**Product**
A window cleaning robot for homes. It holds itself on upright glass, travels over the pane and wipes it while the user stands inside.

**Who needs it and why**
- People in flats whose outside panes can't be reached safely by hand.
- They wet the cloths themselves, set the robot on the glass and pick it up when it has finished.

**Goals**
- Clean 1 m² in 5 minutes or less.
- Wipe up to the window frame and turn back there by itself. Frameless glass is out of scope.
- Work on panes down to 350 × 500 mm.
- Obey the remote control and show its state on both sides of the pane.
- Cloths come off by hand, without tools, for washing.

**Limits**
- Size: at most 330 × 170 × 100 mm, the last measured from the glass.
- Mass: at most 1.3 kg, without lead and rope.

**Safety**
- If the mains fails, it stays on the glass for at least 15 minutes.
- A 4 mm safety rope can be tied on at either end. Each tie point takes 500 N.

**Must fit**
- Our existing adapter: 24 V DC, 80 W, with a 5.5 × 2.1 mm barrel plug and an M8 × 0.75 locking nut.

**Environment**
- Damp cloths and household glass cleaner.
- Outdoor air up to 40 °C. No use in rain.

**Volume**
- 60,000 a year.

The designer's answer:

**What holds it on the glass**

At the 1.3 kg limit the robot weighs 12.8 N, and friction alone must carry that. I assume 0.45 to 0.65 for damp microfibre on glass, still to be tested. The cloth has to grip, drive and wipe, so suction is the first thing to size.

Two belts with a wiping plate between them are the usual alternative. In 170 mm of width, two 25 mm belts leave 120 mm for cloth, and the belts run on glass that has just been wetted. I choose two round pads that take turns: one stands while the other wipes, and the body swings round the standing one.

The pads are 147 mm across on axes 148 mm apart, so they clear each other by 1 mm and the robot is 295 mm long. They stand out 5.5 mm beyond the body at the ends and 2.5 mm at the sides, so cloth reaches the frame first.

**One fan for both pads**

A second fan would add a 115 g motor and its housing, and would use up most of the mass margin. One fan in the middle draws from both pads through a covered duct.

The closed impeller is 70 mm across and runs at 22,000 rpm, so its tip moves at π × 0.07 × 367 = 81 m/s. After losses I expect 2,800 Pa at 4 litres a second, to be tested. Full suction acts inside the pad ring's 49 mm radius: 2,800 × π × 0.049² = 21 N. It fades across the cloth outside, which adds about 10 N. That makes 31 N a pad.

The standing pad grips with at least 31 × 0.45 = 14 N against 12.8 N. This is the thinnest margin in the product, so low mass matters.

Air passes the cloth, twelve ports in each wheel, the duct and the impeller. It then rises along the fan motor, cools it, and leaves by slots in the flanks and small holes at the ends. These outlets total about 250 mm², so the air leaves at 16 m/s. I accept that loss to keep the openings small.

**Turning the discs**

Wiping drag acts at about 60 mm radius: 31 × 0.45 × 0.06 = 0.84 N m, or 1.2 N m at the higher friction. Holding the body level about one disc takes 12.8 × 0.074 = 0.95 N m. If both moments added, the standing pad would slip. The discs therefore turn both ways, and the controller picks the direction whose reaction lifts the body. When one disc is above the other, the weight has no lever and can't balance that reaction. The standing pad would then take it as well as the weight, and might slip, so the controller keeps the body within 35° of level.

A 395 brushed motor gives 17 mN m at 8,400 rpm. A two-start worm on 55 teeth, then 12 on 52 teeth, makes 119 to 1. At about 69 % efficiency that is 17 × 119 × 0.69 = 1.4 N m at 70 rpm. The current limit sets the peak near 2 N m.

An upright motor on the gear case would end 95 mm above the glass, terminals included. It would fit under 100 mm, but its weight would sit 66 mm out instead of 36 mm and add to the moment that peels the pads off. So the motor lies down, and the worm turns the drive through a right angle.

The worm's lead angle is 14° and it doesn't lock itself. The motor holds the standing disc. With the drives off, both pads grip and the body can't swing.

Each output shaft runs in two 688 bearings, 16 mm apart between centres. A 683 carries the worm's tip and its thrust. At 2 N m the last gear pair passes 2 / 0.026 = 77 N, which puts about 37 MPa in the acetal pinion. Wear life is to be tested.

**Pads that come off by hand**

An elastic hem draws the cloth over a PP ring. A 5 mm fringe, sewn round the cloth's rim, hangs down to the glass. Six sprung catches hold the ring on the wheel with 0.7 mm of bite, and ramps both ways let it go by hand. Sixty pointed dogs find the wheel's twelve ribs at any angle and take the torque. A greased EPDM lip seals the turning wheel against the chassis.

**Materials and moulds**

At 60,000 a year, moulds suit every housing and most of the gears. The two drives are alike, one turned half a turn about the fan, so one set of moulds makes 120,000 of each moulded drive part.

- Shell, chassis, wheels and trim are ABS. Shell and chassis have 2 mm walls. The shell's mould needs four slides, for the vents and finger pockets.
- Gear cases and covers are glass-filled PBT, which keeps motor, worm and bearings in line when warm. Seats are used as moulded.
- The fan motor takes 18 V × 2.6 A = 47 W and gives about 35 W at the shaft. I estimate its can at 80 to 95 °C on a 40 °C day, too hot for ABS, so its housing is glass-filled PP. The housing's feet stand in radial slots, because the ABS duct cover shrinks differently.
- Worms and output shafts are turned, in brass and 303 stainless steel.

**Supply, backup and wiring**

Four lithium cells, 14.8 V and 0.8 Ah, feed the fan and controller if the adapter drops out. They never feed the discs. At 2.2 A they last 0.8 / 2.2 × 60 = 21.8 minutes.

Seven keyed leads run from the main board, and none crosses a turning joint. One light board faces out and one faces the glass, each with lamps and an infrared receiver. Motor current shows contact with the frame.

**The rope eyes**

At each end a 6 mm hole runs through a 10.4 mm tube moulded in the chassis. The tube's top stands in a socket of the shell. A thick rib ties it to the rim, and three 1.8 mm stays tie it to two body screws and a foot of the gear case. At 500 N the rope bears on the bore with about 500 / (4 × 11.4) = 11 MPa. Bending is higher, and I estimate it below 30 MPa.

**Assembly and service**

Gearboxes are built aside and screwed to the chassis. Duct cover, fan, board and battery follow from above. The shell lies open beside the chassis while its two leads are plugged in, then six screws close the body from below. Wheels follow, each with one central screw, so they come off without opening the body. The pads clip on last.

**Check against the brief**

- Size: met, 295 × 147 × 90 mm against 330 × 170 × 100 mm.
- Mass: met on estimate, between 1.0 and 1.13 kg against 1.3 kg. To be weighed.
- Holding and travelling on upright glass: to be tested. The standing pad has 14 N of grip for 12.8 N of weight, and nothing to spare for the wiping reaction when one disc is above the other. The lead and rope hang on it too: 14 − 12.8 = 1.2 N leaves them 120 g, so both must be weighed and the robot kept below 1.3 kg by any excess. The controller therefore starts the discs only within 35° of level and keeps the body there, where the weight still balances 0.95 × cos 35° = 0.78 N m. It stops both discs at a slip, so that both pads grip. At the lower friction that leaves 0.84 − 0.78 = 0.06 N m to the standing pad. At the higher friction it leaves 1.2 − 0.78 = 0.42 N m, which a wetter standing cloth can't hold: with the weight it comes to (12.8 / 14)² + (0.42 / 0.84)² = 1.09, and above 1 the pad slips. The 35° must therefore narrow for such cloths, and be tested with the standing cloth wetter than the wiping one. Sideways travel then takes more steps.
- 1 m² in 5 minutes: to be tested. A 35° swing moves a pad 90 mm and, without its fringe, wipes 0.09 × 0.137 = 0.012 m², so about 80 steps without overlap leave 3.7 s each. Within 35° of level a step shifts the body sideways by only 148 × (1 − cos 35°) / 2 = 13.4 mm, so crossing a pane 1 m wide, 1,000 − 295 = 705 mm, can add about 53 steps and leave 2.3 s.
- Up to the frame: missed in the corners, and to be tested along the edges. The cloth's rim is rounded off the glass and alone would leave 73.5 − 68.3 = 5 mm along the edges. The fringe fills those 5 mm, and must be tested for its wiping and for catching on the other pad, 1 mm away. Round pads miss each corner by about 30 mm on the diagonal, even with the fringe. On a pane 350 mm wide the 35° limit also stops the pads' axes 20 mm short of the middle, which leaves 3 mm at the top and bottom edge there: may both stay unwiped?
- Turning back at the frame: to be tested, since it rests on motor current alone.
- 350 mm pane: met for room, as the robot never spans more than 295 mm.
- Remote and lamps: lamps and a receiver face both sides, met. The remote's range is to be tested.
- Pads off by hand: to be tested for force.
- Mains failure: 21.8 minutes by capacity, and 0.8 × 21.8 = 17.4 minutes with cells faded to 80 %, to be tested with cold and aged cells. A pack of 0.65 Ah would then last only 14 minutes, a miss. I expect 20 N a pad on the battery, so 40 × 0.45 = 18 N of grip against 12.8 N. Suction falls roughly with the square of the voltage, so at 12 V, with the cells almost empty, 18 × (12 / 14.8)² = 11.8 N would let a robot of 1.3 kg slide. If the grip after 15 minutes is under 12.8 N, the pack needs more capacity.
- Rope: 4 mm passes the 6 mm hole at either end, met. The 500 N are to be tested.
- Adapter, 80 W: to be tested, and it needs a limit in the controller. With both motors at rated load or at their current limit, the robot would take up to 3.7 A or 89 W. The controller therefore lowers the motors' voltage as soon as the two together draw 1.2 A from the adapter. Fan and controller take 2.0 A, which makes 3.2 A or 77 W. Only 3 W are left and the fan's current is an estimate, so it must be measured, and the 1.2 A lowered if the fan takes more. While one disc wipes and the other holds, the robot takes 3.1 A or 74 W.
- 40 °C air: to be tested at the fan motor.
- Damp and glass cleaner: to be tested, since air from the wet cloths passes the fan motor.
- Plug: met, the jack is 5.5 × 2.1 mm, and 3.4 mm of its M8 × 0.75 bush stand above the panel nut for the locking nut.
- Volume: met for the moulds, as 120,000 shots in 4,000 hours leave 2 minutes each, and walls of about 2 mm need less than one. Assembly time is to be worked out.

The other weak spot is the wheel's square socket. At 2 N m the ABS there sees at least 22 MPa, and play raises that near the corners.

Please don't release the design before the controller's limits, the battery and the fringe are tested.

design.py (build123d, millimetres) builds the pieces and their assembly, and ends with product, the parts list, where each made piece names the folder of its shop programs. Its other words: bodies: what moves as one, the first standing still; joins: how the copies of a body hold; joints: a tree, each at 0 in the pose drawn; holds_by: the pair that keeps a setting, or hand, or load; couples: gears, screws, belts and cables; cables: drawn only; order: each copy with the way it comes from, and how far; show: about six seconds of the product at work; yearly: how many are made in a year; spec: the ratings, loads, sizes and flows of such a product; lead: screwed in along its way; drives: what moves each axis; tools: tool points with their payload. Part 1 of 3:

FILE: design.py
"""Twin-disc window cleaning robot. z is normal to the glass, +x is the indicator end."""
import functools
import math

from build123d import *


# Mouldings
WALL = 2
RIB = 1.2
DRAFT = 1
RIB_DRAFT = 0.6
BOSS_D, PILOT_D, CLEAR_D = 6, 2.4, 3.2  # for 2.9 mm thread-forming screws
SMALL_BOSS_D, SMALL_PILOT_D = 4.8, 1.8  # for 2.2 mm ones

# Axes
DISC_X = 74

# Outline of the body: half circles about x = +-END_X
END_X, RIM_R = 71, 71
BASE_Z, BASE_R, SEAM_Z = 19, 70, 29
FLOOR_Z = BASE_Z + WALL
LIP_R, LIP_H = 69.8, 2  # the lap at the seam
SIDE = [(RIM_R, SEAM_Z), (70.6, 38.6), (67.6, 41.4), (65.2, 51), (57.3, 68), (48, 92)]  # skirt, step and leaning wall: radius, height
STEP_ROUND, SHOULDER_ROUND = 1.5, 3
CROWN_Y = (0, 25, 45, 65)
CROWN = [  # x, then the crown's height at each CROWN_Y
    (0, 89, 85, 74, 58),
    (27, 88, 84, 73.5, 58),
    (54, 84.5, 81, 71.5, 57),
    (81, 78.5, 76, 68, 55.5),
    (108, 71, 68.5, 61, 49),
    (135, 57, 54, 45, 32),
]

# Side scoops and their vents
LEDGE_Z, LEDGE_FALL = 65.5, 3
WAIST, FLANK_R, FLANK_LEAN, RIDGE_ROUND = 32.7, 207, 12, 2
VENT_FOOT, VENT_HALF, VENT_SHOULDER_Z, VENT_TOP_Z = 45, 46.5, 74.3, 80
TRIM_T, TRIM_LAP, TRIM_PLAY = 1.2, 1, 0.15
HOLLOW_R, HOLLOW_DEPTH = 100, 5
SLOTS, SLOT_W, SLOT_FOOT_PITCH, SLOT_TOP_PITCH, SLOT_Z = 5, 1.8, 7.6, 9, (68.9, 76)
VENT_HOOK_Y, VENT_HOOK_Z, BARB = 30.5, (68, 72), 0.5

# End recesses
RECESS_X, RECESS_Z, RECESS_HALF, RECESS_FALL, RECESS_SPREAD, RECESS_LEAN = 60, 72, 18, 6.2, 22, 5
RECESS_ROUND, RECESS_BLEND = 1.2, 1.5
GRIP_HALF, GRIP_SHOULDER_Z, GRIP_TOP_Z, GRIP_DEPTH = 16.5, 80.6, 82.2, 12
GRIP_BARB_W = 6
DOT_D, DOT_ROWS, DOTS, DOT_ARC = 1.6, (44, 47.5), 14, 80
WINDOW_X, WINDOW_HALF, WINDOW_R, FILM_T = 64, 15.5, 40, 0.5
LABEL_X, LABEL_HALF, LABEL_T = (63, 74), 15, 0.3
SWITCH_X, SWITCH_HOLE = -84, 15
JACK_X, JACK_SEAT_Z, JACK_WELL_D, JACK_WELL_ROUND, JACK_D = -101.5, 66.1, 15, 0.5, 8
JACK_FLATS = 7.2  # they keep the jack from turning with the plug's lock nut

# Cap
TOP_Z, CAP_D, CAP_T, CAP_RIM_D, CAP_HOLE_D = 90, 33, 1.6, 36, 29
CAP_RIM_ROUND, CAP_RIM_BLEND = 0.8, 1.5
CAP_HOOK_Z, CAP_HOOK_W = 84, 6

# Rope eyes
CHANNEL_X, CHANNEL_W, CHANNEL_Z, CHANNEL_ROUND = 129.5, 14, 38, 0.8
NOTCH_X, NOTCH_W, NOTCH_Z = 130.5, 20, 24.5
ROPE_X, ROPE_HOLE = 134, 6
EYE_D, EYE_SOCKET_Z, STAY_T, STAY_Z = 10.4, 32.5, 1.8, 32  # the eye's tube stands in a socket of the shell, and ribs stay it

# Pads, rings and wheels
PAD_R, CLOTH_T, HEM_R = 73.5, 4, 58.5
ELASTIC_D = 2.5
RING_R, RING_H, COLLAR_R, COLLAR_T, COLLAR_TOP_Z = PAD_R - CLOTH_T, 4, 55, 1.8, 15
RING_RIBS, RING_ROUND, COLLAR_ROUND, CATCHES, CATCH_W, CATCH_SLOT = 24, 1.2, 0.8, 6, 8, 2
NUB = 0.6  # nubs on the ring's rim bite into the cloth
CATCH_ROOT_Z, CATCH_T, CATCH_BITE = 5.6, 1.1, 0.7
CATCH_R = COLLAR_R + COLLAR_T - CATCH_T
SILL_R, SILL_Z = 49, 5.2  # suction presses the wheel's rim on this sill of the ring, which shuts the catches' slots and windows out
DOGS, DOG_R, DOG_GAP, DOG_H, DOG_POINT = 60, (50, 52), 1.6, 3, 2.4  # pointed teeth all round the sill, which find the wheel's ribs at any angle
WHEEL_R, WHEEL_RIM_Z, WHEEL_TOP_Z, WHEEL_T = COLLAR_R - 0.2, 13, 16.5, 1.8
WHEEL_RIBS, WHEEL_FOOT_Z, WHEEL_HUB_D, WHEEL_SEAT_Z, WHEEL_HUB_Z = 12, 4.5, 13, 7, 18
WHEEL_LAND_R, WHEEL_HOOPS, WHEEL_PORT_R, WHEEL_PORT_D, KNIFE_H = 49, (23, 41), 33, 10, 0.9
SEAL_R, SEAL_HEEL, SEAL_LIP_R, SEAL_LIP_T, SEAL_PRELOAD = 42.5, 1.6, 48, 0.85, 0.4

# Output shaft in two 688 bearings
BEARING_BORE, BEARING_D, BEARING_W, BEARING_LAND = 8, 16, 5, 14.2
SEAT_PRESS, SEAT_SLIP, END_FLOAT = 0.05, 0.01, 0.25  # a press in the gear case, a slip fit in its cover
LOWER_BEARING_Z, UPPER_BEARING_Z, HUB_R = 19, 35, 10.2
SHAFT_Z, SHAFT_D, SQUARE, SQUARE_TOP_Z, GEAR_FLATS, HUB_PLAY = 9, 12, 5.5, 18.5, 8.5, 0.12
JOURNAL_OVER, SHAFT_CHAMFER = 0.006, 0.4  # k6
SHAFT_THREAD, SHAFT_THREAD_DEPTH, SHAFT_DRILL_DEPTH = 3, 7, 9
CLIP_GROOVE_D, CLIP_GROOVE_W = 11.5, 1.1  # DIN 471 12 x 1

# Gearing, 119 to 1, greased
SPUR_MODULE, PINION_TEETH, GEAR_TEETH, SHIFT, BACKLASH = 1, 12, 52, 0.3, 0.1
GEAR_Z, GEAR_W, GEAR_RIM_R, WORM_WHEEL_RIM_R = 25, 7, 22, 16.6
WORM_Z, WORM_MODULE, WORM_STARTS, WORM_PITCH_D, WORM_WHEEL_TEETH, WORM_WHEEL_W, WORM_BACKLASH = 35.5, 0.7, 2, 5.8, 55, 5, 0.15  # the normal module
WORM_HELIX = math.degrees(math.asin(WORM_STARTS * WORM_MODULE / WORM_PITCH_D))
WORM_PITCH = math.pi * WORM_MODULE / math.cos(math.radians(WORM_HELIX))
WORM_LEAD, WORM_WHEEL_R = WORM_STARTS * WORM_PITCH, WORM_WHEEL_TEETH * WORM_PITCH / (2 * math.pi)
WORM_FLANK = math.degrees(math.atan(math.tan(math.radians(20)) / math.cos(math.radians(WORM_HELIX))))
WORM_START, WORM_BORE_END, WORM_HUB_END, WORM_MESH, WORM_SEAT = 2.5, 12.5, 14, 22, 33.5  # along the motor's shaft, from its face
WORM_HUB_D, WORM_BORE, WORM_DRILL, WORM_NECK_D, WORM_THREAD_L, WORM_CHAMFER = 5.4, 2.28, 2.15, 3.9, 8, 0.6
TIP_BEARING_BORE, TIP_BEARING_D, TIP_BEARING_W, TIP_BEARING_LAND = 3, 7, 3, 5.8  # 683; it carries the worm's tip, and its thrust both ways
PIN_D, PIN_LENGTH, PIN_Z, PIN_ANGLE, PIN_PLAY = 5, 20, 22.3, -62, 0.2
PIN_X = DISC_X + SPUR_MODULE * (PINION_TEETH + GEAR_TEETH) / 2 * math.cos(math.radians(PIN_ANGLE))
PIN_Y = SPUR_MODULE * (PINION_TEETH + GEAR_TEETH) / 2 * math.sin(math.radians(PIN_ANGLE))
PIN_BOSS_D, PIN_BOSS_Z, PIN_CAP_Z, PIN_TOP_Z = 9, GEAR_Z - 0.2, WORM_Z + WORM_WHEEL_W / 2 + 0.3, PIN_Z + PIN_LENGTH + 0.2  # the pin is shut in between gear case and cover
DISC_TURN = PIN_ANGLE + 11.5 * 360 / GEAR_TEETH  # a gap of the output gear faces the pinion

# Drive motor, size 395, screwed by its face to the gear case
MOTOR_D, MOTOR_LENGTH, MOTOR_BOSS_D, MOTOR_SHAFT_D, MOTOR_SHAFT_L, MOTOR_TAB_Y, MOTOR_TAB_L = 27.7, 47, 10, 2.3, 12, 9, 5
MOTOR_BACK = MOTOR_LENGTH + 2.5  # the rear boss, in which the shaft's end lies open
MOTOR_X, MOTOR_Y = PIN_X - WORM_MESH, PIN_Y - WORM_WHEEL_R - WORM_PITCH_D / 2
MOTOR_WINDOW, MOTOR_WINDOW_AT, MOTOR_HOLES, MOTOR_THREAD, MOTOR_WIRE_D = (7, 4), 35, 16, 2.5, 1.4

# Gear case and its cover, shut against the air
CASE_T, CASE_Z, CASE_SHELF_Z, CASE_FOOT_Z, CASE_TOP_Z = 1.5, 22, 30, 31, 41
GEAR_ROOM_R, PINION_ROOM_R, WORM_WHEEL_ROOM_R, TROUGH_HALF, TUNNEL_D = 27.8, 8.8, 21.5, 4.3, 8
FLANGE_T, FLANGE_HALF, FLANGE_REACH, NECK_L = 3.5, 6.7, 11.5, 8
CASE_REACH = 64.6  # from the centre of the body's end: the trough's corner stands clear of the shell's leaning wall
COVER_LIP, FORK_T = (1.1, 1.5), 1.5
COVER_SCREW_R, COVER_SCREW_ANGLES, TROUGH_SCREW = 32.8, (65, -12, -120), (80, -59.6)

# Duct from the wheels to the fan
DUCT_HALF, DUCT_END_R, DUCT_WALL, PORT_R = 19, 32.6, 2.2, 41
GASKET_T, GASKET_GAP, GASKET_W = 1.5, 1, 3
NIPPLE, NIPPLE_H, TUBE_BORE, TUBE_STRETCH, TUBE_SQUEEZE = (48.5, 28), 6, 6, 0.4, 1

# Fan
BOWL_R, BOWL_Z, BOWL_TOP_Z, INLET_R = 38.5, 30.5, 37.5, 13.7
IMPELLER_R, EYE_R, SHROUD_Z, VANE_Z, BACK_Z, IMPELLER_T, VANES = 35, 12, 33.5, 35, 40.5, 1.5, 9
FAN_SEAT_Z, FAN_FACE_Z, DRUM_TOP_Z, FAN_COLLAR_R, FAN_COLLAR_Z, FAN_RIBS, GUIDE_VANES = 43, 46, 51, 24, 62, 6, 12
FAN_MOTOR_D, FAN_MOTOR_LENGTH, FAN_BOSS_D, FAN_SHAFT_D, FAN_HOLES, FAN_TAB_Y = 35.8, 35.5, 13, 3.175, 25, 10
VANE_T, WELD_GROOVE = 1.3, 0.6
DIRECTOR_W, DIRECTOR_H, DIRECTOR_ANGLE = 0.5, 0.35, 60  # the energy director on each vane, drawn as moulded: it melts into the floor of the shroud's groove
KNURL_LENGTH, KNURL_TEETH, KNURL_RISE, IMPELLER_BORE = 5, 16, 0.03, FAN_SHAFT_D - 0.03
FAN_SCREW_R, FAN_SCREW_ANGLES = 46.5, (35, -35)
FAN_FOOT_SLIDE = 0.4

# Body screws, battery and boards
POST_D, WELL_D = 9.4, 6.4
END_SCREW = (116, 40)
BODY_SCREWS = [*((x * END_SCREW[0], y * END_SCREW[1], 41) for x in (1, -1) for y in (1, -1)), (34, 55, 48), (-16, -55, 48)]  # where post and boss meet; all outside the wheels' rims
BATTERY, BATTERY_SIZE, TAPE_T = (-57.5, -47.2), (53, 29, 29), 1
BOARD_T, BOARD_Z, BOARD_CORNER = 1.6, 46, 2
BOARD_OUTLINE = [(43.5, -32), (113, -32), (123, -20), (123, 18), (102, 30), (100, 50), (52, 50), (43.5, 41.5)]
BOARD_POSTS = [(56.5, 45.5), (95.5, 44), (118.8, -15), (48.4, -27.5)]
XH, VH = (2.5, 0.95, 9.8), (3.96, 1.7, 16.5)  # JST series: pitch, hole, height with the plug in
SOCKETS = {  # series, poles, middle of the pin row, turn
    "supply": (VH, 4, (57.5, 27.2), 90),
    "battery": (XH, 3, (56.5, 4.3), 90),
    "fan": (VH, 2, (57.5, 14.3), 90),
    "drive A": (XH, 2, (56.5, -20), 90),
    "drive B": (XH, 2, (68, 45.5), 0),
    "lower lights": (XH, 5, (82, 45.5), 0),
    "upper lights": (XH, 5, (112, 4), 90),
}
LIGHT_SIZE, LIGHT_HOLES, LIGHT_PADS_Y, LIGHT_PAD_PITCH, LIGHT_OPENING = (36, 14), 29, -4.6, 2, (19, 8)
LIGHT_HOLE_D, LIGHT_PAD_HOLE, LAMP_Y = 2.4, 0.8, 1.5
LOWER_LIGHTS, UPPER_LIGHTS = (8, 58, 26), (84, 0, 62)  # middle of the side with the lamps

UP, DOWN = (Align.CENTER, Align.CENTER, Align.MIN), (Align.CENTER, Align.CENTER, Align.MAX)


def tan(degrees):
    return math.tan(math.radians(degrees))


def polar(radius, degrees, x=0, y=0):
    return x + radius * math.cos(math.radians(degrees)), y + radius * math.sin(math.radians(degrees))


def opposite(places):
    """The places and their twins, half a turn about the fan."""
    return [*places, *((-x, -y) for x, y in places)]


def outline(points):
    with BuildSketch() as face:
        with BuildLine():
            Polyline(*points, close=True)
        make_face()
    return face.sketch


def turned(points, x=0, y=0, arc=360):
    """A (radius, height) outline revolved about the upright through x, y; a sector lies evenly about +x."""
    with BuildPart() as body:
        revolve((Plane.XZ * outline(points)).rotate(Axis.Z, -arc / 2 if arc < 360 else 0), Axis.Z, arc)
    return body.part.moved(Location((x, y, 0)))


def post(x, y, root, tip, d, draft=RIB_DRAFT):
    """A round boss or core pin, d across at its tip and wider at its root."""
    return turned([(0, root), (d / 2 + abs(tip - root) * tan(draft), root), (d / 2, tip), (0, tip)], x, y)


def bore(x, y, mouth, bottom, d, draft=0):
    """A hole, d across at its mouth, with a lead-in."""
    lead = math.copysign(0.3, bottom - mouth)
    return turned([(0, mouth), (d / 2 + 0.3, mouth), (d / 2, mouth + lead), (d / 2 - abs(bottom - mouth) * tan(draft), bottom), (0, bottom)], x, y)


def pilot(x, y, mouth, bottom, d=PILOT_D):
    """A drafted hole for a thread-forming screw."""
    return bore(x, y, mouth, bottom, d, RIB_DRAFT)


def seat(x, y, mouth, bottom, d):
    """A straight seat with a long lead-in."""
    return turned([(0, mouth), (d / 2 + 0.5, mouth), (d / 2, mouth + math.copysign(0.5, bottom - mouth)), (d / 2, bottom), (0, bottom)], x, y)


def two_flats(d, across):
    with BuildSketch() as face:
        Circle(d / 2)
        Rectangle(d + 1, across, mode=Mode.INTERSECT)
    return face.sketch


def drafted(face, root, tip, draft=RIB_DRAFT):
    """An upright prism that has this outline at its root and narrows toward its tip."""
    with BuildPart() as body:
        extrude(face, abs(tip - root), taper=draft)
        if tip < root:
            mirror(about=Plane.XY, mode=Mode.REPLACE)
    return body.part.moved(Location((0, 0, root)))


def rib(a, b, root, tip, thick=RIB):
    """A straight rib from a to b, so thick at its tip."""
    grow = 2 * abs(tip - root) * tan(RIB_DRAFT)
    with BuildSketch() as foot:
        with Locations(((a[0] + b[0]) / 2, (a[1] + b[1]) / 2)):
            Rectangle(math.dist(a, b) + grow, thick + grow, rotation=math.degrees(math.atan2(b[1] - a[1], b[0] - a[0])))
    return drafted(foot.sketch, root, tip)


def blade(inner, middle, outer, thick):
    """A curved vane in plan, with round ends."""
    with BuildSketch() as face:
        with BuildLine():
            spine = ThreePointArc(inner, middle, outer, mode=Mode.PRIVATE)
        SlotArc(spine, thick)
    return face.sketch


def oval(profile):
    """A (radius, height) face carried round the body's outline."""
    with BuildPart() as end:
        revolve(Plane.YZ * profile, Axis.Z, -180)
    with BuildPart() as half:
        extrude(Plane.YZ * profile, END_X, both=True)
        with Locations((END_X, 0, 0)):
            add(end.part)
    with BuildPart() as body:
        with PolarLocations(0, 2):
            add(half.part)
    return body.part


def arch(foot, half, bottom, shoulder, top, inset, corner):
    """The outline of an insert: flat below, arched above."""
    with BuildSketch() as face:
        with BuildLine():
            Polyline((inset - half, shoulder - inset), (inset - foot, bottom), (foot - inset, bottom), (half - inset, shoulder - inset))
            ThreePointArc((half - inset, shoulder - inset), (0, top - inset), (inset - half, shoulder - inset))
        make_face()
        fillet(face.vertices(), corner)
    return face.sketch


def tunnel(plane, near, far, depth):
    """A drafted passage from one outline on the plane to another, so far behind it."""
    with BuildPart() as body:
        loft([plane * near, plane.offset(-depth) * far], ruled=True)
    return body.part


# ---------------------------------------------------------------- the skin

RECESS_FLOOR = Plane((RECESS_X, 0, RECESS_Z)).rotated((0, RECESS_FALL, 0))  # its x runs down the slope


def side_body(inset):
    points = [(r - inset * 1.05, z - (0.4 * inset if k in (1, 2) else 0)) for k, (r, z) in enumerate(SIDE)]
    points[0] = (points[0][0], SEAM_Z - inset)
    with BuildSketch() as profile:
        with BuildLine():
            Polyline((0, points[5][1]), (0, points[0][1]), *points[:3])
            ThreePointArc(*points[2:5])
            Polyline(points[4], points[5], (0, points[5][1]))
        make_face()
        fillet(profile.vertices().filter_by_position(Axis.Y, points[1][1] - 0.1, points[2][1] + 0.1), STEP_ROUND)
    return oval(profile.sketch)


def crown_body(inset):
    """The doubly curved top, lofted through its sections, and all that lies under the step."""
    with BuildPart() as crown:
        for x, *heights in [(-row[0], *row[1:]) for row in CROWN[:0:-1]] + CROWN:
            points = [(y * (1 - inset / 110), z - inset) for y, z in zip(CROWN_Y, heights)]
            points = [(-y, z) for y, z in points[:0:-1]] + points
            with BuildSketch(Plane.YZ.offset(x * (1 - inset / 260))):
                with BuildLine():
                    Spline(*points)
                    Polyline(points[-1], (points[-1][0], BASE_Z), (points[0][0], BASE_Z), points[0])
                make_face()
        loft()
        Box(300, 160, 54, align=(Align.CENTER, Align.CENTER, Align.MIN))
    return crown.part


def scoop(inset):
    """What the scoop on the +y side takes away: a ledge, and a flank that is hollow in plan."""
    foot, ledge = FLANK_R + inset * (1 / math.cos(math.radians(FLANK_LEAN)) - tan(FLANK_LEAN)), LEDGE_Z - inset
    with BuildPart() as cut:
        with Locations(Location((0, WAIST + FLANK_R, 0), (0, 0, -90))):
            add(turned([(foot - 45, ledge - 45 * tan(LEDGE_FALL)), (foot, ledge), (foot + 30 * tan(FLANK_LEAN), ledge + 30), (foot - 45, ledge + 30)], arc=70))
    return cut.part


def recess(inset):
    """What the recess at the +x end takes away: a falling floor between spreading walls."""
    half = RECESS_HALF + inset * (1 - tan(RECESS_SPREAD) + 0.1)
    sections = []
    for rise in (-12, 24):
        lean = rise * tan(RECESS_LEAN)
        back, wide = RECESS_X - inset - lean, half + lean * (1 - tan(RECESS_SPREAD) + 0.1)
        far = wide + (145 - back) * tan(RECESS_SPREAD)
        sections.append(Plane.XY.offset(RECESS_Z + rise) * outline([(back, -wide), (145, -far), (145, far), (back, wide)]))
    with BuildPart() as cut:
        loft(sections, ruled=True)
        split(bisect_by=RECESS_FLOOR.offset(-inset), keep=Keep.TOP)
        if not inset:  # the side walls blend into back wall and floor
            fillet([e for e in cut.edges() if abs(e.center().Y) > 1 and e.center().X < DISC_X + WINDOW_R and e.bounding_box().min.Z < TOP_Z], RECESS_BLEND)
    return cut.part


def channel(inset):
    """The rope's channel down the +x end."""
    with BuildSketch() as plan:
        with Locations((CHANNEL_X - 0.7 - inset, 0)):
            RectangleRounded(30, CHANNEL_W + 1 + 2 * inset, 4 + inset, align=(Align.MIN, Align.CENTER))
    return drafted(plan.sketch, 75, CHANNEL_Z - inset, DRAFT)


@functools.cache
def skin(inset=0):
    """The shell as one solid; with an inset, the room inside it."""
    with BuildPart() as body:
        add(side_body(inset))
        add(crown_body(inset), mode=Mode.INTERSECT)
        if not inset:
            fillet([e for e in body.edges() if e.bounding_box().min.Z > 55], SHOULDER_ROUND)
        with PolarLocations(0, 2):
            add([scoop(inset), recess(inset), channel(inset)], mode=Mode.SUBTRACT)
        add(post(JACK_X, 0, 76, JACK_SEAT_Z - inset, JACK_WELL_D + inset, 3), mode=Mode.SUBTRACT)
        if not inset:
            fillet([e for e in body.edges().filter_by(GeomType.BSPLINE) if e.length > 150 and e.bounding_box().min.Z > LEDGE_Z - 3], RIDGE_ROUND)  # round both scoops
            crest = [e for e in body.faces().sort_by(SortBy.AREA)[-2].edges() if e.bounding_box().max.Z > 80]
            fillet([e for e in crest if e.length < 60], RECESS_ROUND)
            fillet(body.edges().filter_by(GeomType.ELLIPSE).sort_by_distance((JACK_X, 0, JACK_SEAT_Z))[0], JACK_WELL_ROUND)
            fillet([e for e in body.edges().filter_by(GeomType.BSPLINE) if abs(e.center().X) > CHANNEL_X - 1 and e.length < 20], CHANNEL_ROUND)
            add(turned([(0, 82), (CAP_RIM_D / 2 + 4, 82), (CAP_RIM_D / 2, TOP_Z - 0.2), (0, TOP_Z - 0.2)]))
            fillet([e for e in body.edges().filter_by(GeomType.BSPLINE) if e.bounding_box().min.Z > 85], CAP_RIM_BLEND)
            fillet(body.edges().filter_by(GeomType.CIRCLE).sort_by(Axis.Z)[-1], CAP_RIM_ROUND)
    return body.part


# ---------------------------------------------------------------- shell and trim

VENT_PLANE = Plane((0, 45, 0), x_dir=(-1, 0, 0), z_dir=(0, 1, 0))
VENT_END, VENT_PASSAGE = VENT_FOOT - TRIM_LAP, 19
GRIP_PLANE = Plane.YZ.offset(RECESS_X + 3)
GRIP_BARBS = [(RECESS_X - WALL - 0.15 - (z - RECESS_Z) * tan(RECESS_LEAN), z, way) for z, way in ((RECESS_Z + 0.15 + TRIM_PLAY, -1), (GRIP_TOP_Z - TRIM_LAP - TRIM_PLAY, 1))]


def vent_passage(inset, depth=23):
    """The opening for a vent insert, less an inset."""
    near, far = (arch(VENT_END, VENT_END, LEDGE_Z + TRIM_LAP + k, VENT_SHOULDER_Z - TRIM_LAP + 0.4, VENT_TOP_Z - TRIM_LAP + 0.1, k, 0.8) for k in (inset - 0.1, inset + 0.2))
    return tunnel(VENT_PLANE, near, far, depth)


def grip_passage(inset, depth):
    """The opening for a grip insert, less an inset."""
    half = GRIP_HALF - TRIM_LAP
    near, far = (arch(half, half, RECESS_Z + 0.15 + k, GRIP_SHOULDER_Z - TRIM_LAP, GRIP_TOP_Z - TRIM_LAP, k, 1) for k in (inset - 3 * tan(DRAFT), inset + depth * tan(DRAFT)))
    return tunnel(GRIP_PLANE, near, far, 3 + depth)


def before_flank(offset):
    """All that stands more than offset in front of the +y flank."""
    foot = FLANK_R - offset / math.cos(math.radians(FLANK_LEAN))
    profile = [(foot - 60, LEDGE_Z - 30), (foot - 30 * tan(FLANK_LEAN), LEDGE_Z - 30), (foot + 35 * tan(FLANK_LEAN), LEDGE_Z + 35), (foot - 60, LEDGE_Z + 35)]
    return turned(profile, arc=60).moved(Location((0, WAIST + FLANK_R, 0), (0, 0, -90)))


def finger_hollow(offset):
    """The dish in a vent insert, deepest under its upper lip."""
    face = HOLLOW_R + offset
    with BuildSketch(Plane.XZ) as profile:
        with BuildLine():
            low, high = (face - 2.4 + 0.5 * offset, LEDGE_Z - offset * 0.2), (face + HOLLOW_DEPTH + 2.8, VENT_TOP_Z + 0.5)
            ThreePointArc(low, (face + 4.3 + 0.15 * offset, 71), high)
            Polyline(high, (face - 20, high[1]), (face - 20, low[1]), low)
        make_face()
    with BuildPart() as dish:
        revolve(profile.sketch.rotate(Axis.Z, -125), Axis.Z, 70)
    return dish.part.moved(Location((0, WAIST + TRIM_T + HOLLOW_R, 0)))


def window_outline(grow=0):
    """The indicator window, on the recess floor."""
    start, centre = WINDOW_X - RECESS_X - grow, END_X - RECESS_X
    wide = WINDOW_HALF + grow + 60 * tan(RECESS_SPREAD - 3)
    with BuildSketch() as face:
        add(outline([(start, -WINDOW_HALF - grow), (start + 60, -wide), (start + 60, wide), (start, WINDOW_HALF + grow)]))
        with Locations((centre, 0)):
            Circle(WINDOW_R + grow, mode=Mode.INTERSECT)
        fillet([v for v in face.vertices() if abs(v.Y) > 1], 2 + grow)
    return face.sketch


@functools.cache
def make_shell():
    light_x, light_y, light_z = UPPER_LIGHTS
    light_posts = [(light_x, light_y + side * LIGHT_HOLES / 2) for side in (-1, 1)]
    with BuildPart() as inside:
        add([post(x, y, 70, z, BOSS_D) for x, y, z in BODY_SCREWS] + [post(x, y, 72, light_z, SMALL_BOSS_D) for x, y in light_posts])
        for x, y, z in BODY_SCREWS:  # ties to the side wall
            centre = max(-END_X, min(END_X, x))
            add(rib((x, y), polar(RIM_R - 4, math.degrees(math.atan2(y, x - centre)), centre), 70, z + 1))
        add([pilot(x, y, z, 70) for x, y, z in BODY_SCREWS], mode=Mode.SUBTRACT)  # cored up to the wall
        for x in (BATTERY[0] - 14, BATTERY[0] + 14):  # ribs that keep the battery down
            add(rib((x, BATTERY[1] + 6), (x, -RIM_R), 74, FLOOR_Z + TAPE_T + BATTERY_SIZE[2] + 0.3))
        with PolarLocations(0, 2):  # lands for the vents' hooks
            add([rib((x, VENT_HOOK_Y + 0.1), (x, WAIST + 6), 85, LEDGE_Z - 1.5, 1.6) for x in (-VENT_END - 0.5, VENT_END + 0.5)])
        add(turned([(CAP_HOLE_D / 2 - 1, CAP_HOOK_Z), (CAP_HOLE_D / 2 + 1.6, CAP_HOOK_Z), (CAP_HOLE_D / 2 + 1.8, 88), (CAP_HOLE_D / 2 - 1, 88)]))  # a land all round for the cap's hooks
        with PolarLocations(0, 2):  # sockets for the rope eyes
            add(post(ROPE_X, 0, CHANNEL_Z - 1, EYE_SOCKET_Z, EYE_D + 3))
            add(bore(ROPE_X, 0, EYE_SOCKET_Z, CHANNEL_Z - WALL, EYE_D + 0.2, RIB_DRAFT), mode=Mode.SUBTRACT)
    with BuildPart() as room:
        add(skin(WALL))
        add(inside.part, mode=Mode.SUBTRACT)
    with BuildPart() as openings:
        add(oval(outline([(0, SEAM_Z - 1), (LIP_R + 0.15, SEAM_Z - 1), (LIP_R + 0.08, SEAM_Z + LIP_H + 0.2), (0, SEAM_Z + LIP_H + 0.2)])))
        with PolarLocations(0, 2):
            add([vent_passage(0, VENT_PASSAGE), grip_passage(0, 4), post(ROPE_X, 0, CHANNEL_Z + 1, CHANNEL_Z - 3, ROPE_HOLE)])
        extrude(RECESS_FLOOR.offset(-FILM_T) * window_outline(0.15), 1)
        add(turned([(0, 83), (CAP_HOLE_D / 2 + 0.06, 83), (CAP_HOLE_D / 2, TOP_Z - CAP_T - 0.3), (CAP_HOLE_D / 2 + 0.4, TOP_Z - CAP_T), (CAP_D / 2 + 0.1, TOP_Z - CAP_T), (CAP_D / 2 + 0.2, TOP_Z), (0, TOP_Z)]))
        add([pilot(x, y, light_z, 67.4, SMALL_PILOT_D) for x, y in light_posts])
        with BuildSketch(Plane.XY.offset(62)):  # two arcs of holes at each end
            for turn in (0, 180):
                with Locations(Location(polar(END_X, turn), turn)):
                    for radius in DOT_ROWS:
                        with PolarLocations(radius, DOTS, -DOT_ARC / 2, DOT_ARC, endpoint=True):
                            Circle(DOT_D / 2)
            with Locations((SWITCH_X, 0)):
                Circle(SWITCH_HOLE / 2 + 0.05)
            with Locations((JACK_X, 0)):
                add(two_flats(JACK_D + 0.2, JACK_FLATS + 0.2))
            with Locations((light_x - LAMP_Y, light_y)):
                RectangleRounded(*LIGHT_OPENING, 2, rotation=90)
        extrude(amount=12)
    with BuildPart() as shell:
        add(skin())
        add(room.part, mode=Mode.SUBTRACT)
        add(openings.part, mode=Mode.SUBTRACT)
    return shell.part


@functools.cache
def make_vent_insert():
    with BuildPart() as flange:
        extrude(VENT_PLANE * arch(VENT_FOOT, VENT_HALF, LEDGE_Z + 0.1, VENT_SHOULDER_Z, VENT_TOP_Z, 0, 1.8), -20)
        add(before_flank(0), mode=Mode.INTERSECT)
    with BuildPart() as hollow:
        add(finger_hollow(0))
        add(vent_passage(TRIM_PLAY + 1.1), mode=Mode.INTERSECT)
    x, low, high = VENT_END - TRIM_PLAY - 0.1, *VENT_HOOK_Z
    hook = outline([(x, 37.3), (x - 1.2, 37.3), (x - 1.05, VENT_HOOK_Y - 2), (x - 0.1, VENT_HOOK_Y - 2), (x + BARB + 0.1, VENT_HOOK_Y - 0.5), (x + BARB + 0.1, VENT_HOOK_Y - 0.1), (x - 0.05, VENT_HOOK_Y - 0.1)])
    with BuildPart() as insert:
        add(finger_hollow(TRIM_T))
        add(vent_passage(TRIM_PLAY), mode=Mode.INTERSECT)
        add(flange.part)
        for side in (hook, hook.mirror(Plane.YZ)):
            extrude(Plane.XY.offset(low) * side, high - low, dir=(0, 0, 1))
        add([before_flank(TRIM_T), hollow.part], mode=Mode.SUBTRACT)
        with BuildSketch(VENT_PLANE):
            for k in range(SLOTS):
                foot, top = Vector((k - SLOTS // 2) * SLOT_FOOT_PITCH, SLOT_Z[0]), Vector((k - SLOTS // 2) * SLOT_TOP_PITCH, SLOT_Z[1] - 0.9 - 0.2 * (k - SLOTS // 2) ** 2)
                SlotCenterPoint((foot + top) / 2, top, SLOT_W)
        extrude(amount=-25, mode=Mode.SUBTRACT)
    return insert.part


def before_recess_wall(offset):
    return Plane((RECESS_X + offset, 0, RECESS_Z), x_dir=(0, 1, 0), z_dir=(1, 0, tan(RECESS_LEAN)))


@functools.cache
def make_grip_insert():
    with BuildPart() as flange:
        extrude(GRIP_PLANE * arch(GRIP_HALF, GRIP_HALF, RECESS_Z + 0.15 + TRIM_PLAY - 0.05, GRIP_SHOULDER_Z, GRIP_TOP_Z, 0, 1.2), -6)
        split(bisect_by=before_recess_wall(0), keep=Keep.TOP)
        with Locations((GRIP_BARBS[1][0] + WALL + 0.2, 0, GRIP_TOP_Z)):  # an upright flat, along which the upper barb's slide draws
            Box(1, GRIP_BARB_W + 1, 2 * TRIM_LAP + 1, align=(Align.MAX, Align.CENTER, Align.CENTER), mode=Mode.SUBTRACT)
    with BuildPart() as insert:
        add([grip_passage(TRIM_PLAY, GRIP_DEPTH), flange.part])
        split(bisect_by=before_recess_wall(TRIM_T), keep=Keep.BOTTOM)
        for x, z, way in GRIP_BARBS:  # in the middle of the long walls, which give
            barb = [(0, -0.6), (0, BARB + TRIM_PLAY), (0.4, BARB + TRIM_PLAY), (2.5, -0.3), (2.5, -0.6)]
            extrude(Plane.XZ * outline([(x - back, z + way * out) for back, out in barb]), GRIP_BARB_W / 2, both=True)
        add(grip_passage(TRIM_PLAY + 1.1, GRIP_DEPTH - TRIM_T), mode=Mode.SUBTRACT)
    return insert.part


@functools.cache
def make_top_cap():
    r, under, catch = CAP_HOLE_D / 2 - TRIM_PLAY, TOP_Z - CAP_T, CAP_HOOK_Z - 0.05
    with BuildPart() as hook:
        add(turned([(r - 1.1, under + 0.5), (r, under + 0.5), (r - 0.05, catch), (r + BARB, catch), (r + BARB, catch - 0.35), (r - 0.1, catch - 1.5), (r - 1, catch - 1.5)], arc=40))
        add(rib((0, 0), (CAP_D, 0), TOP_Z, catch - 2, CAP_HOOK_W), mode=Mode.INTERSECT)
    with BuildPart() as cap:
        with Locations((0, 0, under)):
            Cylinder(CAP_D / 2, CAP_T, align=UP)
        fillet(cap.edges().group_by(Axis.Z)[-1], 0.4)
        with PolarLocations(0, 2, 90):
            add(hook.part)
    return cap.part


def make_indicator_window():
    with BuildPart() as window:
        extrude(window_outline(), FILM_T)
    return window.part


def make_underside_window():
    with BuildPart() as window:
        with BuildSketch():
            RectangleRounded(LIGHT_OPENING[0] + 6, LIGHT_OPENING[1] + 5, 3)
        extrude(amount=FILM_T)
    return window.part


def make_label():
    near, far = (x - RECESS_X for x in LABEL_X)
    with BuildPart() as label:
        with BuildSketch() as face:
            add(outline([(near, -LABEL_HALF), (far, -LABEL_HALF - 1), (far, LABEL_HALF + 1), (near, LABEL_HALF)]))
            fillet(face.vertices(), 1)
        extrude(amount=LABEL_T)
    return label.part


# ---------------------------------------------------------------- chassis, gear cases, duct and fan housing, inside

CASE_SCREWS = [*(polar(COVER_SCREW_R, angle, DISC_X) for angle in COVER_SCREW_ANGLES), TROUGH_SCREW]
COVER_SCREWS = opposite(CASE_SCREWS)
FAN_SCREWS = opposite([polar(FAN_SCREW_R, angle) for angle in FAN_SCREW_ANGLES])
LOWER_LIGHT_POSTS = [(LOWER_LIGHTS[0] + side * LIGHT_HOLES / 2, LOWER_LIGHTS[1]) for side in (-1, 1)]
WORM_AXIS = Plane((MOTOR_X, MOTOR_Y, WORM_Z), x_dir=(0, 1, 0), z_dir=(1, 0, 0))  # its origin lies in the motor's face


def oblong(x0, x1, y0, y1):
    return outline([(x0, y0), (x1, y0), (x1, y1), (x0, y1)])


@functools.cache
def duct(grow):
    """The plan of the duct under the fan. It ends short of the gear cases, and a blind arm leads to the pressure sensor."""
    with BuildSketch() as plan:
        Rectangle(2 * DISC_X, 2 * DUCT_HALF)
        with Locations((NIPPLE[0], DUCT_HALF)):
            SlotCenterToCenter(2 * (NIPPLE[1] - DUCT_HALF), TUBE_BORE, rotation=90)
        with GridLocations(2 * DISC_X, 0, 2, 1):
            Circle(DUCT_END_R, mode=Mode.SUBTRACT)
        fillet([v for v in plan.vertices() if abs(abs(v.Y) - DUCT_HALF) < 0.01 and abs(v.X - NIPPLE[0] + TUBE_BORE / 2) > 0.01], 1)
        fillet([v for v in plan.vertices() if abs(v.Y - DUCT_HALF) + abs(v.X - NIPPLE[0] + TUBE_BORE / 2) < 0.01], 3.5)
        if grow:
            offset(amount=grow)
    return plan.sketch


def notch(inset):
    """The rope's notch under the +x end."""
    with BuildSketch() as plan:
        with Locations((NOTCH_X - 0.2 - inset, 0)):
            RectangleRounded(25, NOTCH_W + 0.4 + 2 * inset, 2 + inset, align=(Align.MIN, Align.CENTER))
    return drafted(plan.sketch, BASE_Z - 1, NOTCH_Z + inset, 2)


def disc_holes():
    """The hole for the +x gear case's hub, and the air port beside the case."""
    with BuildSketch() as port:
        add(duct(-0.4))
        with Locations((DISC_X, 0)):
            Circle(PORT_R, mode=Mode.INTERSECT)
        add(oblong(0, DISC_X, 1 - DUCT_HALF, DUCT_HALF - 1), mode=Mode.INTERSECT)
    with BuildPart() as holes:
        extrude(Plane.XY.offset(BASE_Z - 0.5) * port.sketch, WALL + 0.6, dir=(0, 0, 1))
        add(bore(DISC_X, 0, FLOOR_Z, BASE_Z - 0.5, 2 * HUB_R + 0.3))
    return holes.part


def rope_eye():
    """The tube for the rope at the +x end, with stays to the rim, to both body screws and to the nearest foot of the gear case."""
    with BuildPart() as eye:
        add(turned([(0, NOTCH_Z + 1), (EYE_D / 2 + 1, NOTCH_Z + 1), (EYE_D / 2 + 1, NOTCH_Z + WALL), (EYE_D / 2 + 0.08, NOTCH_Z + WALL + 1.5), (EYE_D / 2, CHANNEL_Z - WALL - 0.6), (EYE_D / 2 - 0.4, CHANNEL_Z - WALL - 0.1), (0, CHANNEL_Z - WALL - 0.1)], ROPE_X))
        add(rib((ROPE_X, 0), (END_X + LIP_R - 0.6, 0), NOTCH_Z + 1, SEAM_Z + LIP_H - 0.2, ROPE_HOLE))
        for side in (-1, 1):
            add(rib((ROPE_X, side * (ROPE_HOLE + STAY_T + 1) / 2), (END_SCREW[0], side * END_SCREW[1]), FLOOR_Z - 0.5, STAY_Z, STAY_T))
        add(rib((ROPE_X, 0), CASE_SCREWS[1], FLOOR_Z - 0.5, CASE_FOOT_Z - 0.3, STAY_T))
    return eye.part


@functools.cache
def make_chassis():
    with BuildSketch() as section:
        add(outline([(0, BASE_Z), (BASE_R, BASE_Z), (RIM_R, SEAM_Z), (LIP_R, SEAM_Z), (LIP_R - 0.1, SEAM_Z + LIP_H), (0, SEAM_Z + LIP_H)]))
        fillet(section.vertices().group_by(Axis.Y)[0].sort_by(Axis.X)[-1], 2.5)
    with BuildSketch() as hollow:
        add(outline([(0, FLOOR_Z), (BASE_R - WALL + 0.1, FLOOR_Z), (LIP_R - 1.1, SEAM_Z), (LIP_R - 1.05, SEAM_Z + LIP_H + 1), (0, SEAM_Z + LIP_H + 1)]))
        fillet(hollow.vertices().group_by(Axis.Y)[0].sort_by(Axis.X)[-1], 1)
    with BuildPart() as tray_room:
        add(oval(hollow.sketch))
        with PolarLocations(0, 2):
            add(notch(WALL), mode=Mode.SUBTRACT)
    wall_top = BOWL_Z - GASKET_GAP
    with BuildPart() as wall:
        add(drafted(duct(DUCT_WALL + 0.1), FLOOR_Z - 0.5, wall_top))
        add(drafted(duct(0), wall_top + 0.1, FLOOR_Z - 1), mode=Mode.SUBTRACT)
    (bx, by), (length, width, _) = BATTERY, BATTERY_SIZE
    ends, flank = length / 2 + 1.1, by - width / 2 - 1.1
    with BuildPart() as chassis:
        add(oval(section.sketch))
        add(tray_room.part, mode=Mode.SUBTRACT)
        add(wall.part)
        with PolarLocations(0, 2):
            add(rope_eye())
            add(turned([(SEAL_R - RIB, BASE_Z - SEAL_HEEL + 0.2), (SEAL_R - 0.3, BASE_Z - SEAL_HEEL + 0.2), (SEAL_R, BASE_Z - SEAL_HEEL + 0.5), (SEAL_R, BASE_Z + 0.5), (SEAL_R - RIB - 0.05, BASE_Z + 0.5)], DISC_X))  # the seal's spigot
        add([post(x, y, FLOOR_Z - 0.5, CASE_FOOT_Z, BOSS_D) for x, y in COVER_SCREWS] + [post(x, y, FLOOR_Z - 0.5, BOWL_Z, BOSS_D) for x, y in FAN_SCREWS])
        add([post(x, y, FLOOR_Z - 0.5, BOARD_Z, BOSS_D) for x, y in BOARD_POSTS])
        add([post(x, y, FLOOR_Z - 0.5, LOWER_LIGHTS[2], SMALL_BOSS_D) for x, y in LOWER_LIGHT_POSTS])
        add([post(x, y, FLOOR_Z - 0.5, z, POST_D, 0.8) for x, y, z in BODY_SCREWS])
        add([rib((x, math.copysign(DUCT_HALF + 1, y)), (x, y), FLOOR_Z - 0.5, BOWL_Z - 4) for x, y in FAN_SCREWS])  # ties to the duct's wall
        add([rib((bx + side * ends, by + 9), (bx + side * ends, flank), FLOOR_Z - 0.5, FLOOR_Z + 9) for side in (-1, 1)])  # the battery's fence
        add(rib((bx - ends, flank), (bx + ends, flank), FLOOR_Z - 0.5, FLOOR_Z + 9))
        with PolarLocations(0, 2):
            add([disc_holes(), notch(0), post(ROPE_X, 0, NOTCH_Z - 1, CHANNEL_Z, ROPE_HOLE)], mode=Mode.SUBTRACT)
        add([pilot(x, y, CASE_FOOT_Z, FLOOR_Z) for x, y in COVER_SCREWS] + [pilot(x, y, BOWL_Z, FLOOR_Z) for x, y in FAN_SCREWS], mode=Mode.SUBTRACT)
        add([core for x, y in BOARD_POSTS for core in (pilot(x, y, BOARD_Z, BOARD_Z - 9), post(x, y, BASE_Z - 1, BOARD_Z - 10.6, 3.2))], mode=Mode.SUBTRACT)
        add([pilot(x, y, LOWER_LIGHTS[2], FLOOR_Z - 0.6, SMALL_PILOT_D) for x, y in LOWER_LIGHT_POSTS], mode=Mode.SUBTRACT)
        add([post(x, y, BASE_Z - 1, z - WALL, WELL_D, 0.8) for x, y, z in BODY_SCREWS], mode=Mode.SUBTRACT)
        with Locations(*BODY_SCREWS):
            Hole(CLEAR_D / 2, WALL + 1)
        with BuildSketch(Plane((LOWER_LIGHTS[0], LOWER_LIGHTS[1] + LAMP_Y, BASE_Z))):
            RectangleRounded(*LIGHT_OPENING, 2)
        extrude(amount=WALL + 0.5, mode=Mode.SUBTRACT)
        with BuildSketch(Plane((LOWER_LIGHTS[0], LOWER_LIGHTS[1] + LAMP_Y, BASE_Z))):
            RectangleRounded(LIGHT_OPENING[0] + 6.3, LIGHT_OPENING[1] + 5.3, 3.15)
        extrude(amount=FILM_T, mode=Mode.SUBTRACT)
    return chassis.part


@functools.cache
def gear_room(grow=0):
    """The plan of the room over the gear case's shelf: output gear, worm wheel and the worm's trough."""
    with BuildSketch() as plan:
        with Locations((DISC_X, 0)):
            Circle(GEAR_ROOM_R)
        with Locations((PIN_X, PIN_Y)):
            Circle(WORM_WHEEL_ROOM_R)
        add(oblong(MOTOR_X + NECK_L, MOTOR_X + WORM_SEAT, MOTOR_Y - TROUGH_HALF, PIN_Y))
        fillet([v for v in plan.vertices() if v.Y > PIN_Y - 5], 2)
        fillet([v for v in plan.vertices() if MOTOR_Y < v.Y < PIN_Y - 5], 0.4)
        if grow:
            offset(amount=grow)
    return plan.sketch


@functools.cache
def gear_well(grow):
    """The plan of the well under the shelf: output gear and pinion."""
    with BuildSketch() as plan:
        with Locations((DISC_X, 0)):
            Circle(GEAR_ROOM_R)
        with Locations((PIN_X, PIN_Y)):
            Circle(PINION_ROOM_R)
        fillet([v for v in plan.vertices() if v.Y < 0 and math.dist((v.X, v.Y), (DISC_X, 0)) < GEAR_ROOM_R + 0.01], 2.5)
        offset(amount=grow)
    return plan.sketch


@functools.cache
def case_plan():
    """The outline of gear case and cover where they meet."""
    end, side = MOTOR_X + WORM_SEAT + TIP_BEARING_W + CASE_T, MOTOR_Y - TROUGH_HALF - CASE_T
    with BuildSketch() as trough:
        add(oblong(MOTOR_X + NECK_L - CASE_T, end, side, PIN_Y))
        with Locations((END_X, 0)):
            Circle(CASE_REACH, mode=Mode.INTERSECT)
        fillet([v for v in trough.vertices() if v.X > PIN_X and v.Y < MOTOR_Y], 2.5)
    with BuildSketch() as plan:
        with Locations((DISC_X, 0)):
            Circle(GEAR_ROOM_R + CASE_T)
        with Locations((PIN_X, PIN_Y)):
            Circle(WORM_WHEEL_ROOM_R + CASE_T)
        add(trough.sketch)
        fillet([v for v in plan.vertices() if v.Y > MOTOR_Y], 1)
    return plan.sketch


def ear_webs():
    """From each screw's column to the gear case's wall."""
    return [*((polar(GEAR_ROOM_R + 0.8, angle, DISC_X), screw) for angle, screw in zip(COVER_SCREW_ANGLES, CASE_SCREWS)), ((TROUGH_SCREW[0], MOTOR_Y - TROUGH_HALF - 0.8), TROUGH_SCREW)]


def worm_bores(grow=0):
    """The motor's pilot, the worm's way and the tip bearing's seat, all on one core."""
    pilot_r, way, seat_r, land, floor = (MOTOR_BOSS_D + 0.05) / 2 + grow, TUNNEL_D / 2 + grow, (TIP_BEARING_D - SEAT_PRESS) / 2 + grow, TIP_BEARING_LAND / 2 + grow, WORM_SEAT + TIP_BEARING_W + grow
    return WORM_AXIS * turned([(0, 0), (pilot_r + 0.3, 0), (pilot_r, 0.3), (pilot_r, 2.2 + grow), (way, 2.2 + grow), (way - 0.1, NECK_L + 0.5), (seat_r + 0.3, NECK_L + 0.5), (seat_r + 0.3, WORM_SEAT), (seat_r, WORM_SEAT + 0.3),
                               (seat_r, floor), (land, floor), (land, floor + CASE_T + 0.5), (0, floor + CASE_T + 0.5)])


@functools.cache
def make_gear_case():
    top, seat_z = CASE_TOP_Z, LOWER_BEARING_Z + BEARING_W
    with BuildPart() as neck:  # with the flange for the motor's two screws
        add(drafted(oblong(MOTOR_X - 1, MOTOR_X + NECK_L - 0.5, MOTOR_Y - FLANGE_HALF, MOTOR_Y + FLANGE_HALF), top, CASE_SHELF_Z))
        for root, way in ((top, 1), (CASE_SHELF_Z, -1)):
            half = FLANGE_HALF - 0.2
            loft([Plane.XY.offset(root) * oblong(MOTOR_X - 1, MOTOR_X + FLANGE_T, MOTOR_Y - half, MOTOR_Y + half),
                  Plane.XY.offset(WORM_Z + way * FLANGE_REACH) * oblong(MOTOR_X - 1, MOTOR_X + FLANGE_T - 0.06, MOTOR_Y - half / 2, MOTOR_Y + half / 2)], ruled=True)
        split(bisect_by=WORM_AXIS, keep=Keep.TOP)
    with BuildPart() as case:
        add([drafted(case_plan(), top, CASE_SHELF_Z, DRAFT), drafted(gear_well(CASE_T - 0.3), CASE_SHELF_Z, CASE_Z, DRAFT), neck.part])
        add([post(x, y, top, CASE_FOOT_Z, BOSS_D) for x, y in CASE_SCREWS] + [rib(a, b, top, CASE_FOOT_Z, 2.4) for a, b in ear_webs()])
        add([drafted(gear_room(), top, CASE_SHELF_Z + CASE_T, DRAFT), drafted(gear_well(-0.25), CASE_SHELF_Z + CASE_T, CASE_Z + CASE_T, DRAFT)], mode=Mode.SUBTRACT)
        add(turned([(0, LOWER_BEARING_Z - CASE_T), (HUB_R - 0.5, LOWER_BEARING_Z - CASE_T), (HUB_R - 0.05, LOWER_BEARING_Z - 1), (HUB_R, CASE_Z + 0.5), (HUB_R, seat_z), (0, seat_z)], DISC_X))
        add([post(PIN_X, PIN_Y, CASE_Z + 0.5, z, PIN_BOSS_D) for z in (PIN_BOSS_Z, PIN_Z - 1.1)])
        add([rib(polar(HUB_R - 1, angle, DISC_X), polar(GEAR_ROOM_R, angle, DISC_X), CASE_Z + 1, GEAR_Z - 0.6) for angle in range(PIN_ANGLE + 30, PIN_ANGLE + 360, 60)])
        add([seat(DISC_X, 0, seat_z, LOWER_BEARING_Z, BEARING_D - SEAT_PRESS), post(DISC_X, 0, 15, LOWER_BEARING_Z, BEARING_LAND), seat(PIN_X, PIN_Y, PIN_BOSS_Z, PIN_Z, PIN_D), worm_bores()], mode=Mode.SUBTRACT)
        add([post(x, y, top, CASE_FOOT_Z, CLEAR_D) for x, y in CASE_SCREWS], mode=Mode.SUBTRACT)
        with BuildSketch(WORM_AXIS):
            with GridLocations(0, MOTOR_HOLES, 1, 2):
                Circle(MOTOR_THREAD / 2 + 0.15)
        extrude(amount=FLANGE_T, mode=Mode.SUBTRACT)
    return case.part

@functools.cache
def make_drive_cover():
    under, seat_z, (lip_t, lip_h) = CASE_TOP_Z, UPPER_BEARING_Z + BEARING_W, COVER_LIP
    with BuildPart() as lip:  # its taper seats in the case's, which brings the two bearings into line
        add(drafted(gear_room(), under, under - lip_h, DRAFT))
        extrude(Plane.XY.offset(under) * gear_room(-lip_t), -lip_h, mode=Mode.SUBTRACT)
        chamfer(lip.faces().sort_by(Axis.Z)[0].outer_wire().edges(), 0.3)
    shoulder = MOTOR_X + WORM_SEAT - 0.05
    with BuildPart() as fork:  # it keeps the tip bearing in its seat
        add(drafted(oblong(shoulder - FORK_T, shoulder, MOTOR_Y - TROUGH_HALF + 0.2, MOTOR_Y + TROUGH_HALF - 0.2), under, WORM_Z + 0.5, DRAFT))
        add(WORM_AXIS * post(0, 0, WORM_MESH, WORM_SEAT, TIP_BEARING_LAND - 0.4, 0), mode=Mode.SUBTRACT)
    with BuildPart() as cover:
        with BuildSketch(Plane.XY.offset(under)):
            add(case_plan())
            for wall, screw in ear_webs():
                SlotCenterPoint((Vector(wall) + Vector(screw)) / 2, screw, BOSS_D + 0.2)
        extrude(amount=CASE_T)
        add([lip.part, fork.part, post(DISC_X, 0, under, UPPER_BEARING_Z, 2 * HUB_R - 0.4)])
        add([post(PIN_X, PIN_Y, under + 0.5, z, PIN_BOSS_D - 0.6) for z in (PIN_CAP_Z, PIN_TOP_Z + 1.1)])
        add([rib(polar(HUB_R - 1, angle, DISC_X), polar(GEAR_ROOM_R - 0.8, angle, DISC_X), under, under - 3) for angle in range(PIN_ANGLE + 60, PIN_ANGLE + 301, 60)])
        add([seat(DISC_X, 0, UPPER_BEARING_Z, seat_z + END_FLOAT, BEARING_D + SEAT_SLIP), post(DISC_X, 0, seat_z, under, BEARING_LAND), seat(PIN_X, PIN_Y, PIN_CAP_Z, PIN_TOP_Z, PIN_D)], mode=Mode.SUBTRACT)
        with Locations(*[(x, y, under + CASE_T) for x, y in CASE_SCREWS]):
            Hole(CLEAR_D / 2, CASE_T)
    return cover.part


@functools.cache
def make_duct_cover():
    top, nipple = BOWL_Z + WALL, (TUBE_BORE + TUBE_STRETCH) / 2
    with BuildPart() as cover:
        with BuildSketch(Plane.XY.offset(BOWL_Z)):
            add(duct(DUCT_WALL + 0.45))
            Circle(BOWL_R + 2.6)
            for angle in FAN_SCREW_ANGLES:
                SlotCenterToCenter(2 * FAN_SCREW_R, 9, rotation=angle)
        extrude(amount=WALL)
        add(turned([(BOWL_R - 1.2, top), (BOWL_R + 2.45, top), (BOWL_R + 2.35, BOWL_TOP_Z), (BOWL_R + 0.1, BOWL_TOP_Z), (BOWL_R, top + 1.2)]))
        add([turned([(BOSS_D / 2 + 0.1, BOWL_Z), (BOSS_D / 2 + 0.1, BOWL_Z - 1.2), (BOSS_D / 2 + 0.5, BOWL_Z - 1.7), (4.35, BOWL_Z - 1.7), (4.35, BOWL_Z)], x, y) for x, y in opposite(FAN_SCREWS[1:2])])
        add(turned([(0, top), (nipple, top), (nipple - 0.05, top + NIPPLE_H - 0.7), (nipple - 0.5, top + NIPPLE_H), (0, top + NIPPLE_H)], *NIPPLE))
        add([bore(0, 0, top, BOWL_Z, 2 * INLET_R), post(*NIPPLE, BOWL_Z, top + NIPPLE_H, 2.5)], mode=Mode.SUBTRACT)
        with Locations(*[(x, y, top) for x, y in FAN_SCREWS]):
            Hole(CLEAR_D / 2, WALL)
        with BuildSketch(Plane.XY.offset(top)):  # radial slots centre the feet of the fan housing, whose plastic shrinks less
            for angle in FAN_SCREW_ANGLES:
                with PolarLocations(FAN_SCREW_R, 2, angle):
                    SlotCenterToCenter(FAN_FOOT_SLIDE, BOSS_D + 0.2)
        extrude(amount=-0.6, mode=Mode.SUBTRACT)
    return cover.part


@functools.cache
def make_fan_housing():
    foot, collar = BOWL_TOP_Z + GASKET_GAP, FAN_COLLAR_R
    with BuildSketch(Plane.XZ) as section:
        add(outline([(BOWL_R + 0.2, foot), (BOWL_R + 2.4, foot), (BOWL_R + 2, DRUM_TOP_Z), (collar + 6.5, DRUM_TOP_Z), (collar + 5, DRUM_TOP_Z + 2.5), (collar + 2.1, DRUM_TOP_Z + 2.5), (collar + 1.9, FAN_COLLAR_Z),
                     (collar + 0.2, FAN_COLLAR_Z), (collar, DRUM_TOP_Z + 0.5), (collar + 3.9, DRUM_TOP_Z + 0.5), (collar + 5.4, DRUM_TOP_Z - WALL), (BOWL_R, DRUM_TOP_Z - WALL)]))
        fillet([v for v in section.sketch_local.vertices() if abs(v.X - BOWL_R - 2) < 0.01], 4)
        fillet([v for v in section.sketch_local.vertices() if abs(v.X - BOWL_R) < 0.01], 2)
    can = FAN_MOTOR_D / 2
    with BuildPart() as struts:  # they carry the motor's seat and leave the air its way along the can
        with PolarLocations(0, FAN_RIBS, 30):
            add(rib((can - 2, 0), (collar + 2, 0), FAN_SEAT_Z, FAN_COLLAR_Z, 1.6))
        add(turned([(can - 1, FAN_SEAT_Z), (collar - 2, FAN_SEAT_Z), (collar + 1, DRUM_TOP_Z + 1), (collar + 1, FAN_COLLAR_Z - 2), (can + 1.2, FAN_COLLAR_Z - 2), (can + 0.4, FAN_COLLAR_Z - 3), (can + 0.2, FAN_FACE_Z - 0.5), (can - 1, FAN_FACE_Z - 0.5)]), mode=Mode.INTERSECT)
    with BuildPart() as guides:  # they take the swirl out of the air on its way back to the collar
        with PolarLocations(0, GUIDE_VANES, 15):
            add(drafted(blade(polar(collar + 1.5, 0), polar(collar + 8, -11), polar(BOWL_R + 0.8, -34), 1.4), DRUM_TOP_Z + 1, FAN_SEAT_Z))
        add(turned([(0, FAN_SEAT_Z), (BOWL_R + 1, FAN_SEAT_Z), (BOWL_R + 1, DRUM_TOP_Z - 4), (BOWL_R - 2, DRUM_TOP_Z - 1), (collar + 6, DRUM_TOP_Z - 1), (collar + 4.6, DRUM_TOP_Z + 1), (0, DRUM_TOP_Z + 1)]), mode=Mode.INTERSECT)
    with BuildPart() as housing:
        revolve(section.sketch, Axis.Z)
        add([struts.part, guides.part, post(0, 0, FAN_SEAT_Z, FAN_FACE_Z, FAN_MOTOR_D + 2, DRAFT)])
        with BuildSketch(Plane.XY.offset(foot)):
            for angle in FAN_SCREW_ANGLES:
                SlotCenterToCenter(2 * FAN_SCREW_R, 8.6, rotation=angle)
            Circle(BOWL_R + 1, mode=Mode.SUBTRACT)
        extrude(amount=WALL + 0.5)
        add([post(x, y, foot + 0.5, BOWL_Z + WALL - 0.6, BOSS_D) for x, y in FAN_SCREWS])
        add([post(x, y, foot + WALL + 0.5, BOWL_Z, CLEAR_D) for x, y in FAN_SCREWS], mode=Mode.SUBTRACT)
        with Locations(Location((0, 0, FAN_SEAT_Z), (180, 0, 0))):
            Hole(FAN_BOSS_D / 2 + 0.05, 4)
            with GridLocations(FAN_HOLES, 0, 2, 1):
                CounterSinkHole(1.7, 3.36, 4, 90)  # ISO 10642 M3
    return housing.part


def make_cover_gasket():
    with BuildPart() as gasket:
        with BuildSketch():
            add(duct((DUCT_WALL + GASKET_W) / 2))
            add(duct((DUCT_WALL - GASKET_W) / 2), mode=Mode.SUBTRACT)
        extrude(amount=GASKET_T)
    return gasket.part


def flat_ring(inner, outer, thick):
    with BuildPart() as ring:
        with BuildSketch():
            Circle(outer)
            Circle(inner, mode=Mode.SUBTRACT)
        extrude(amount=thick)
    return ring.part


def make_fan_gasket():
    return flat_ring(BOWL_R - 0.3, BOWL_R - 0.3 + GASKET_W, GASKET_T)


def make_hub_gasket():
    return flat_ring(HUB_R + 0.1, HUB_R + 1.1 + GASKET_W, GASKET_T)


def make_wheel_seal():
    """A greased lip that lies lightly on the wheel; the outside air presses it down."""
    heel, low, tip = SEAL_R + SEAL_HEEL, BASE_Z - SEAL_HEEL, WHEEL_TOP_Z - SEAL_PRELOAD
    return turned([(SEAL_R, BASE_Z), (heel, BASE_Z), (heel, low + SEAL_LIP_T), (SEAL_LIP_R, tip + SEAL_LIP_T), (SEAL_LIP_R, tip), (heel, low), (SEAL_R, low)])


def make_battery_tape():
    with BuildPart() as tape:
        with BuildSketch():
            RectangleRounded(BATTERY_SIZE[0] - 8, 15, 2)
        extrude(amount=TAPE_T)
    return tape.part


# ---------------------------------------------------------------- fan and drives


def vane(grow=0):
    """One backward-curved vane in plan."""
    return blade(polar(EYE_R + 1.5, 0), polar(24, -32), polar(IMPELLER_R - 0.9, -54), VANE_T + 2 * grow)
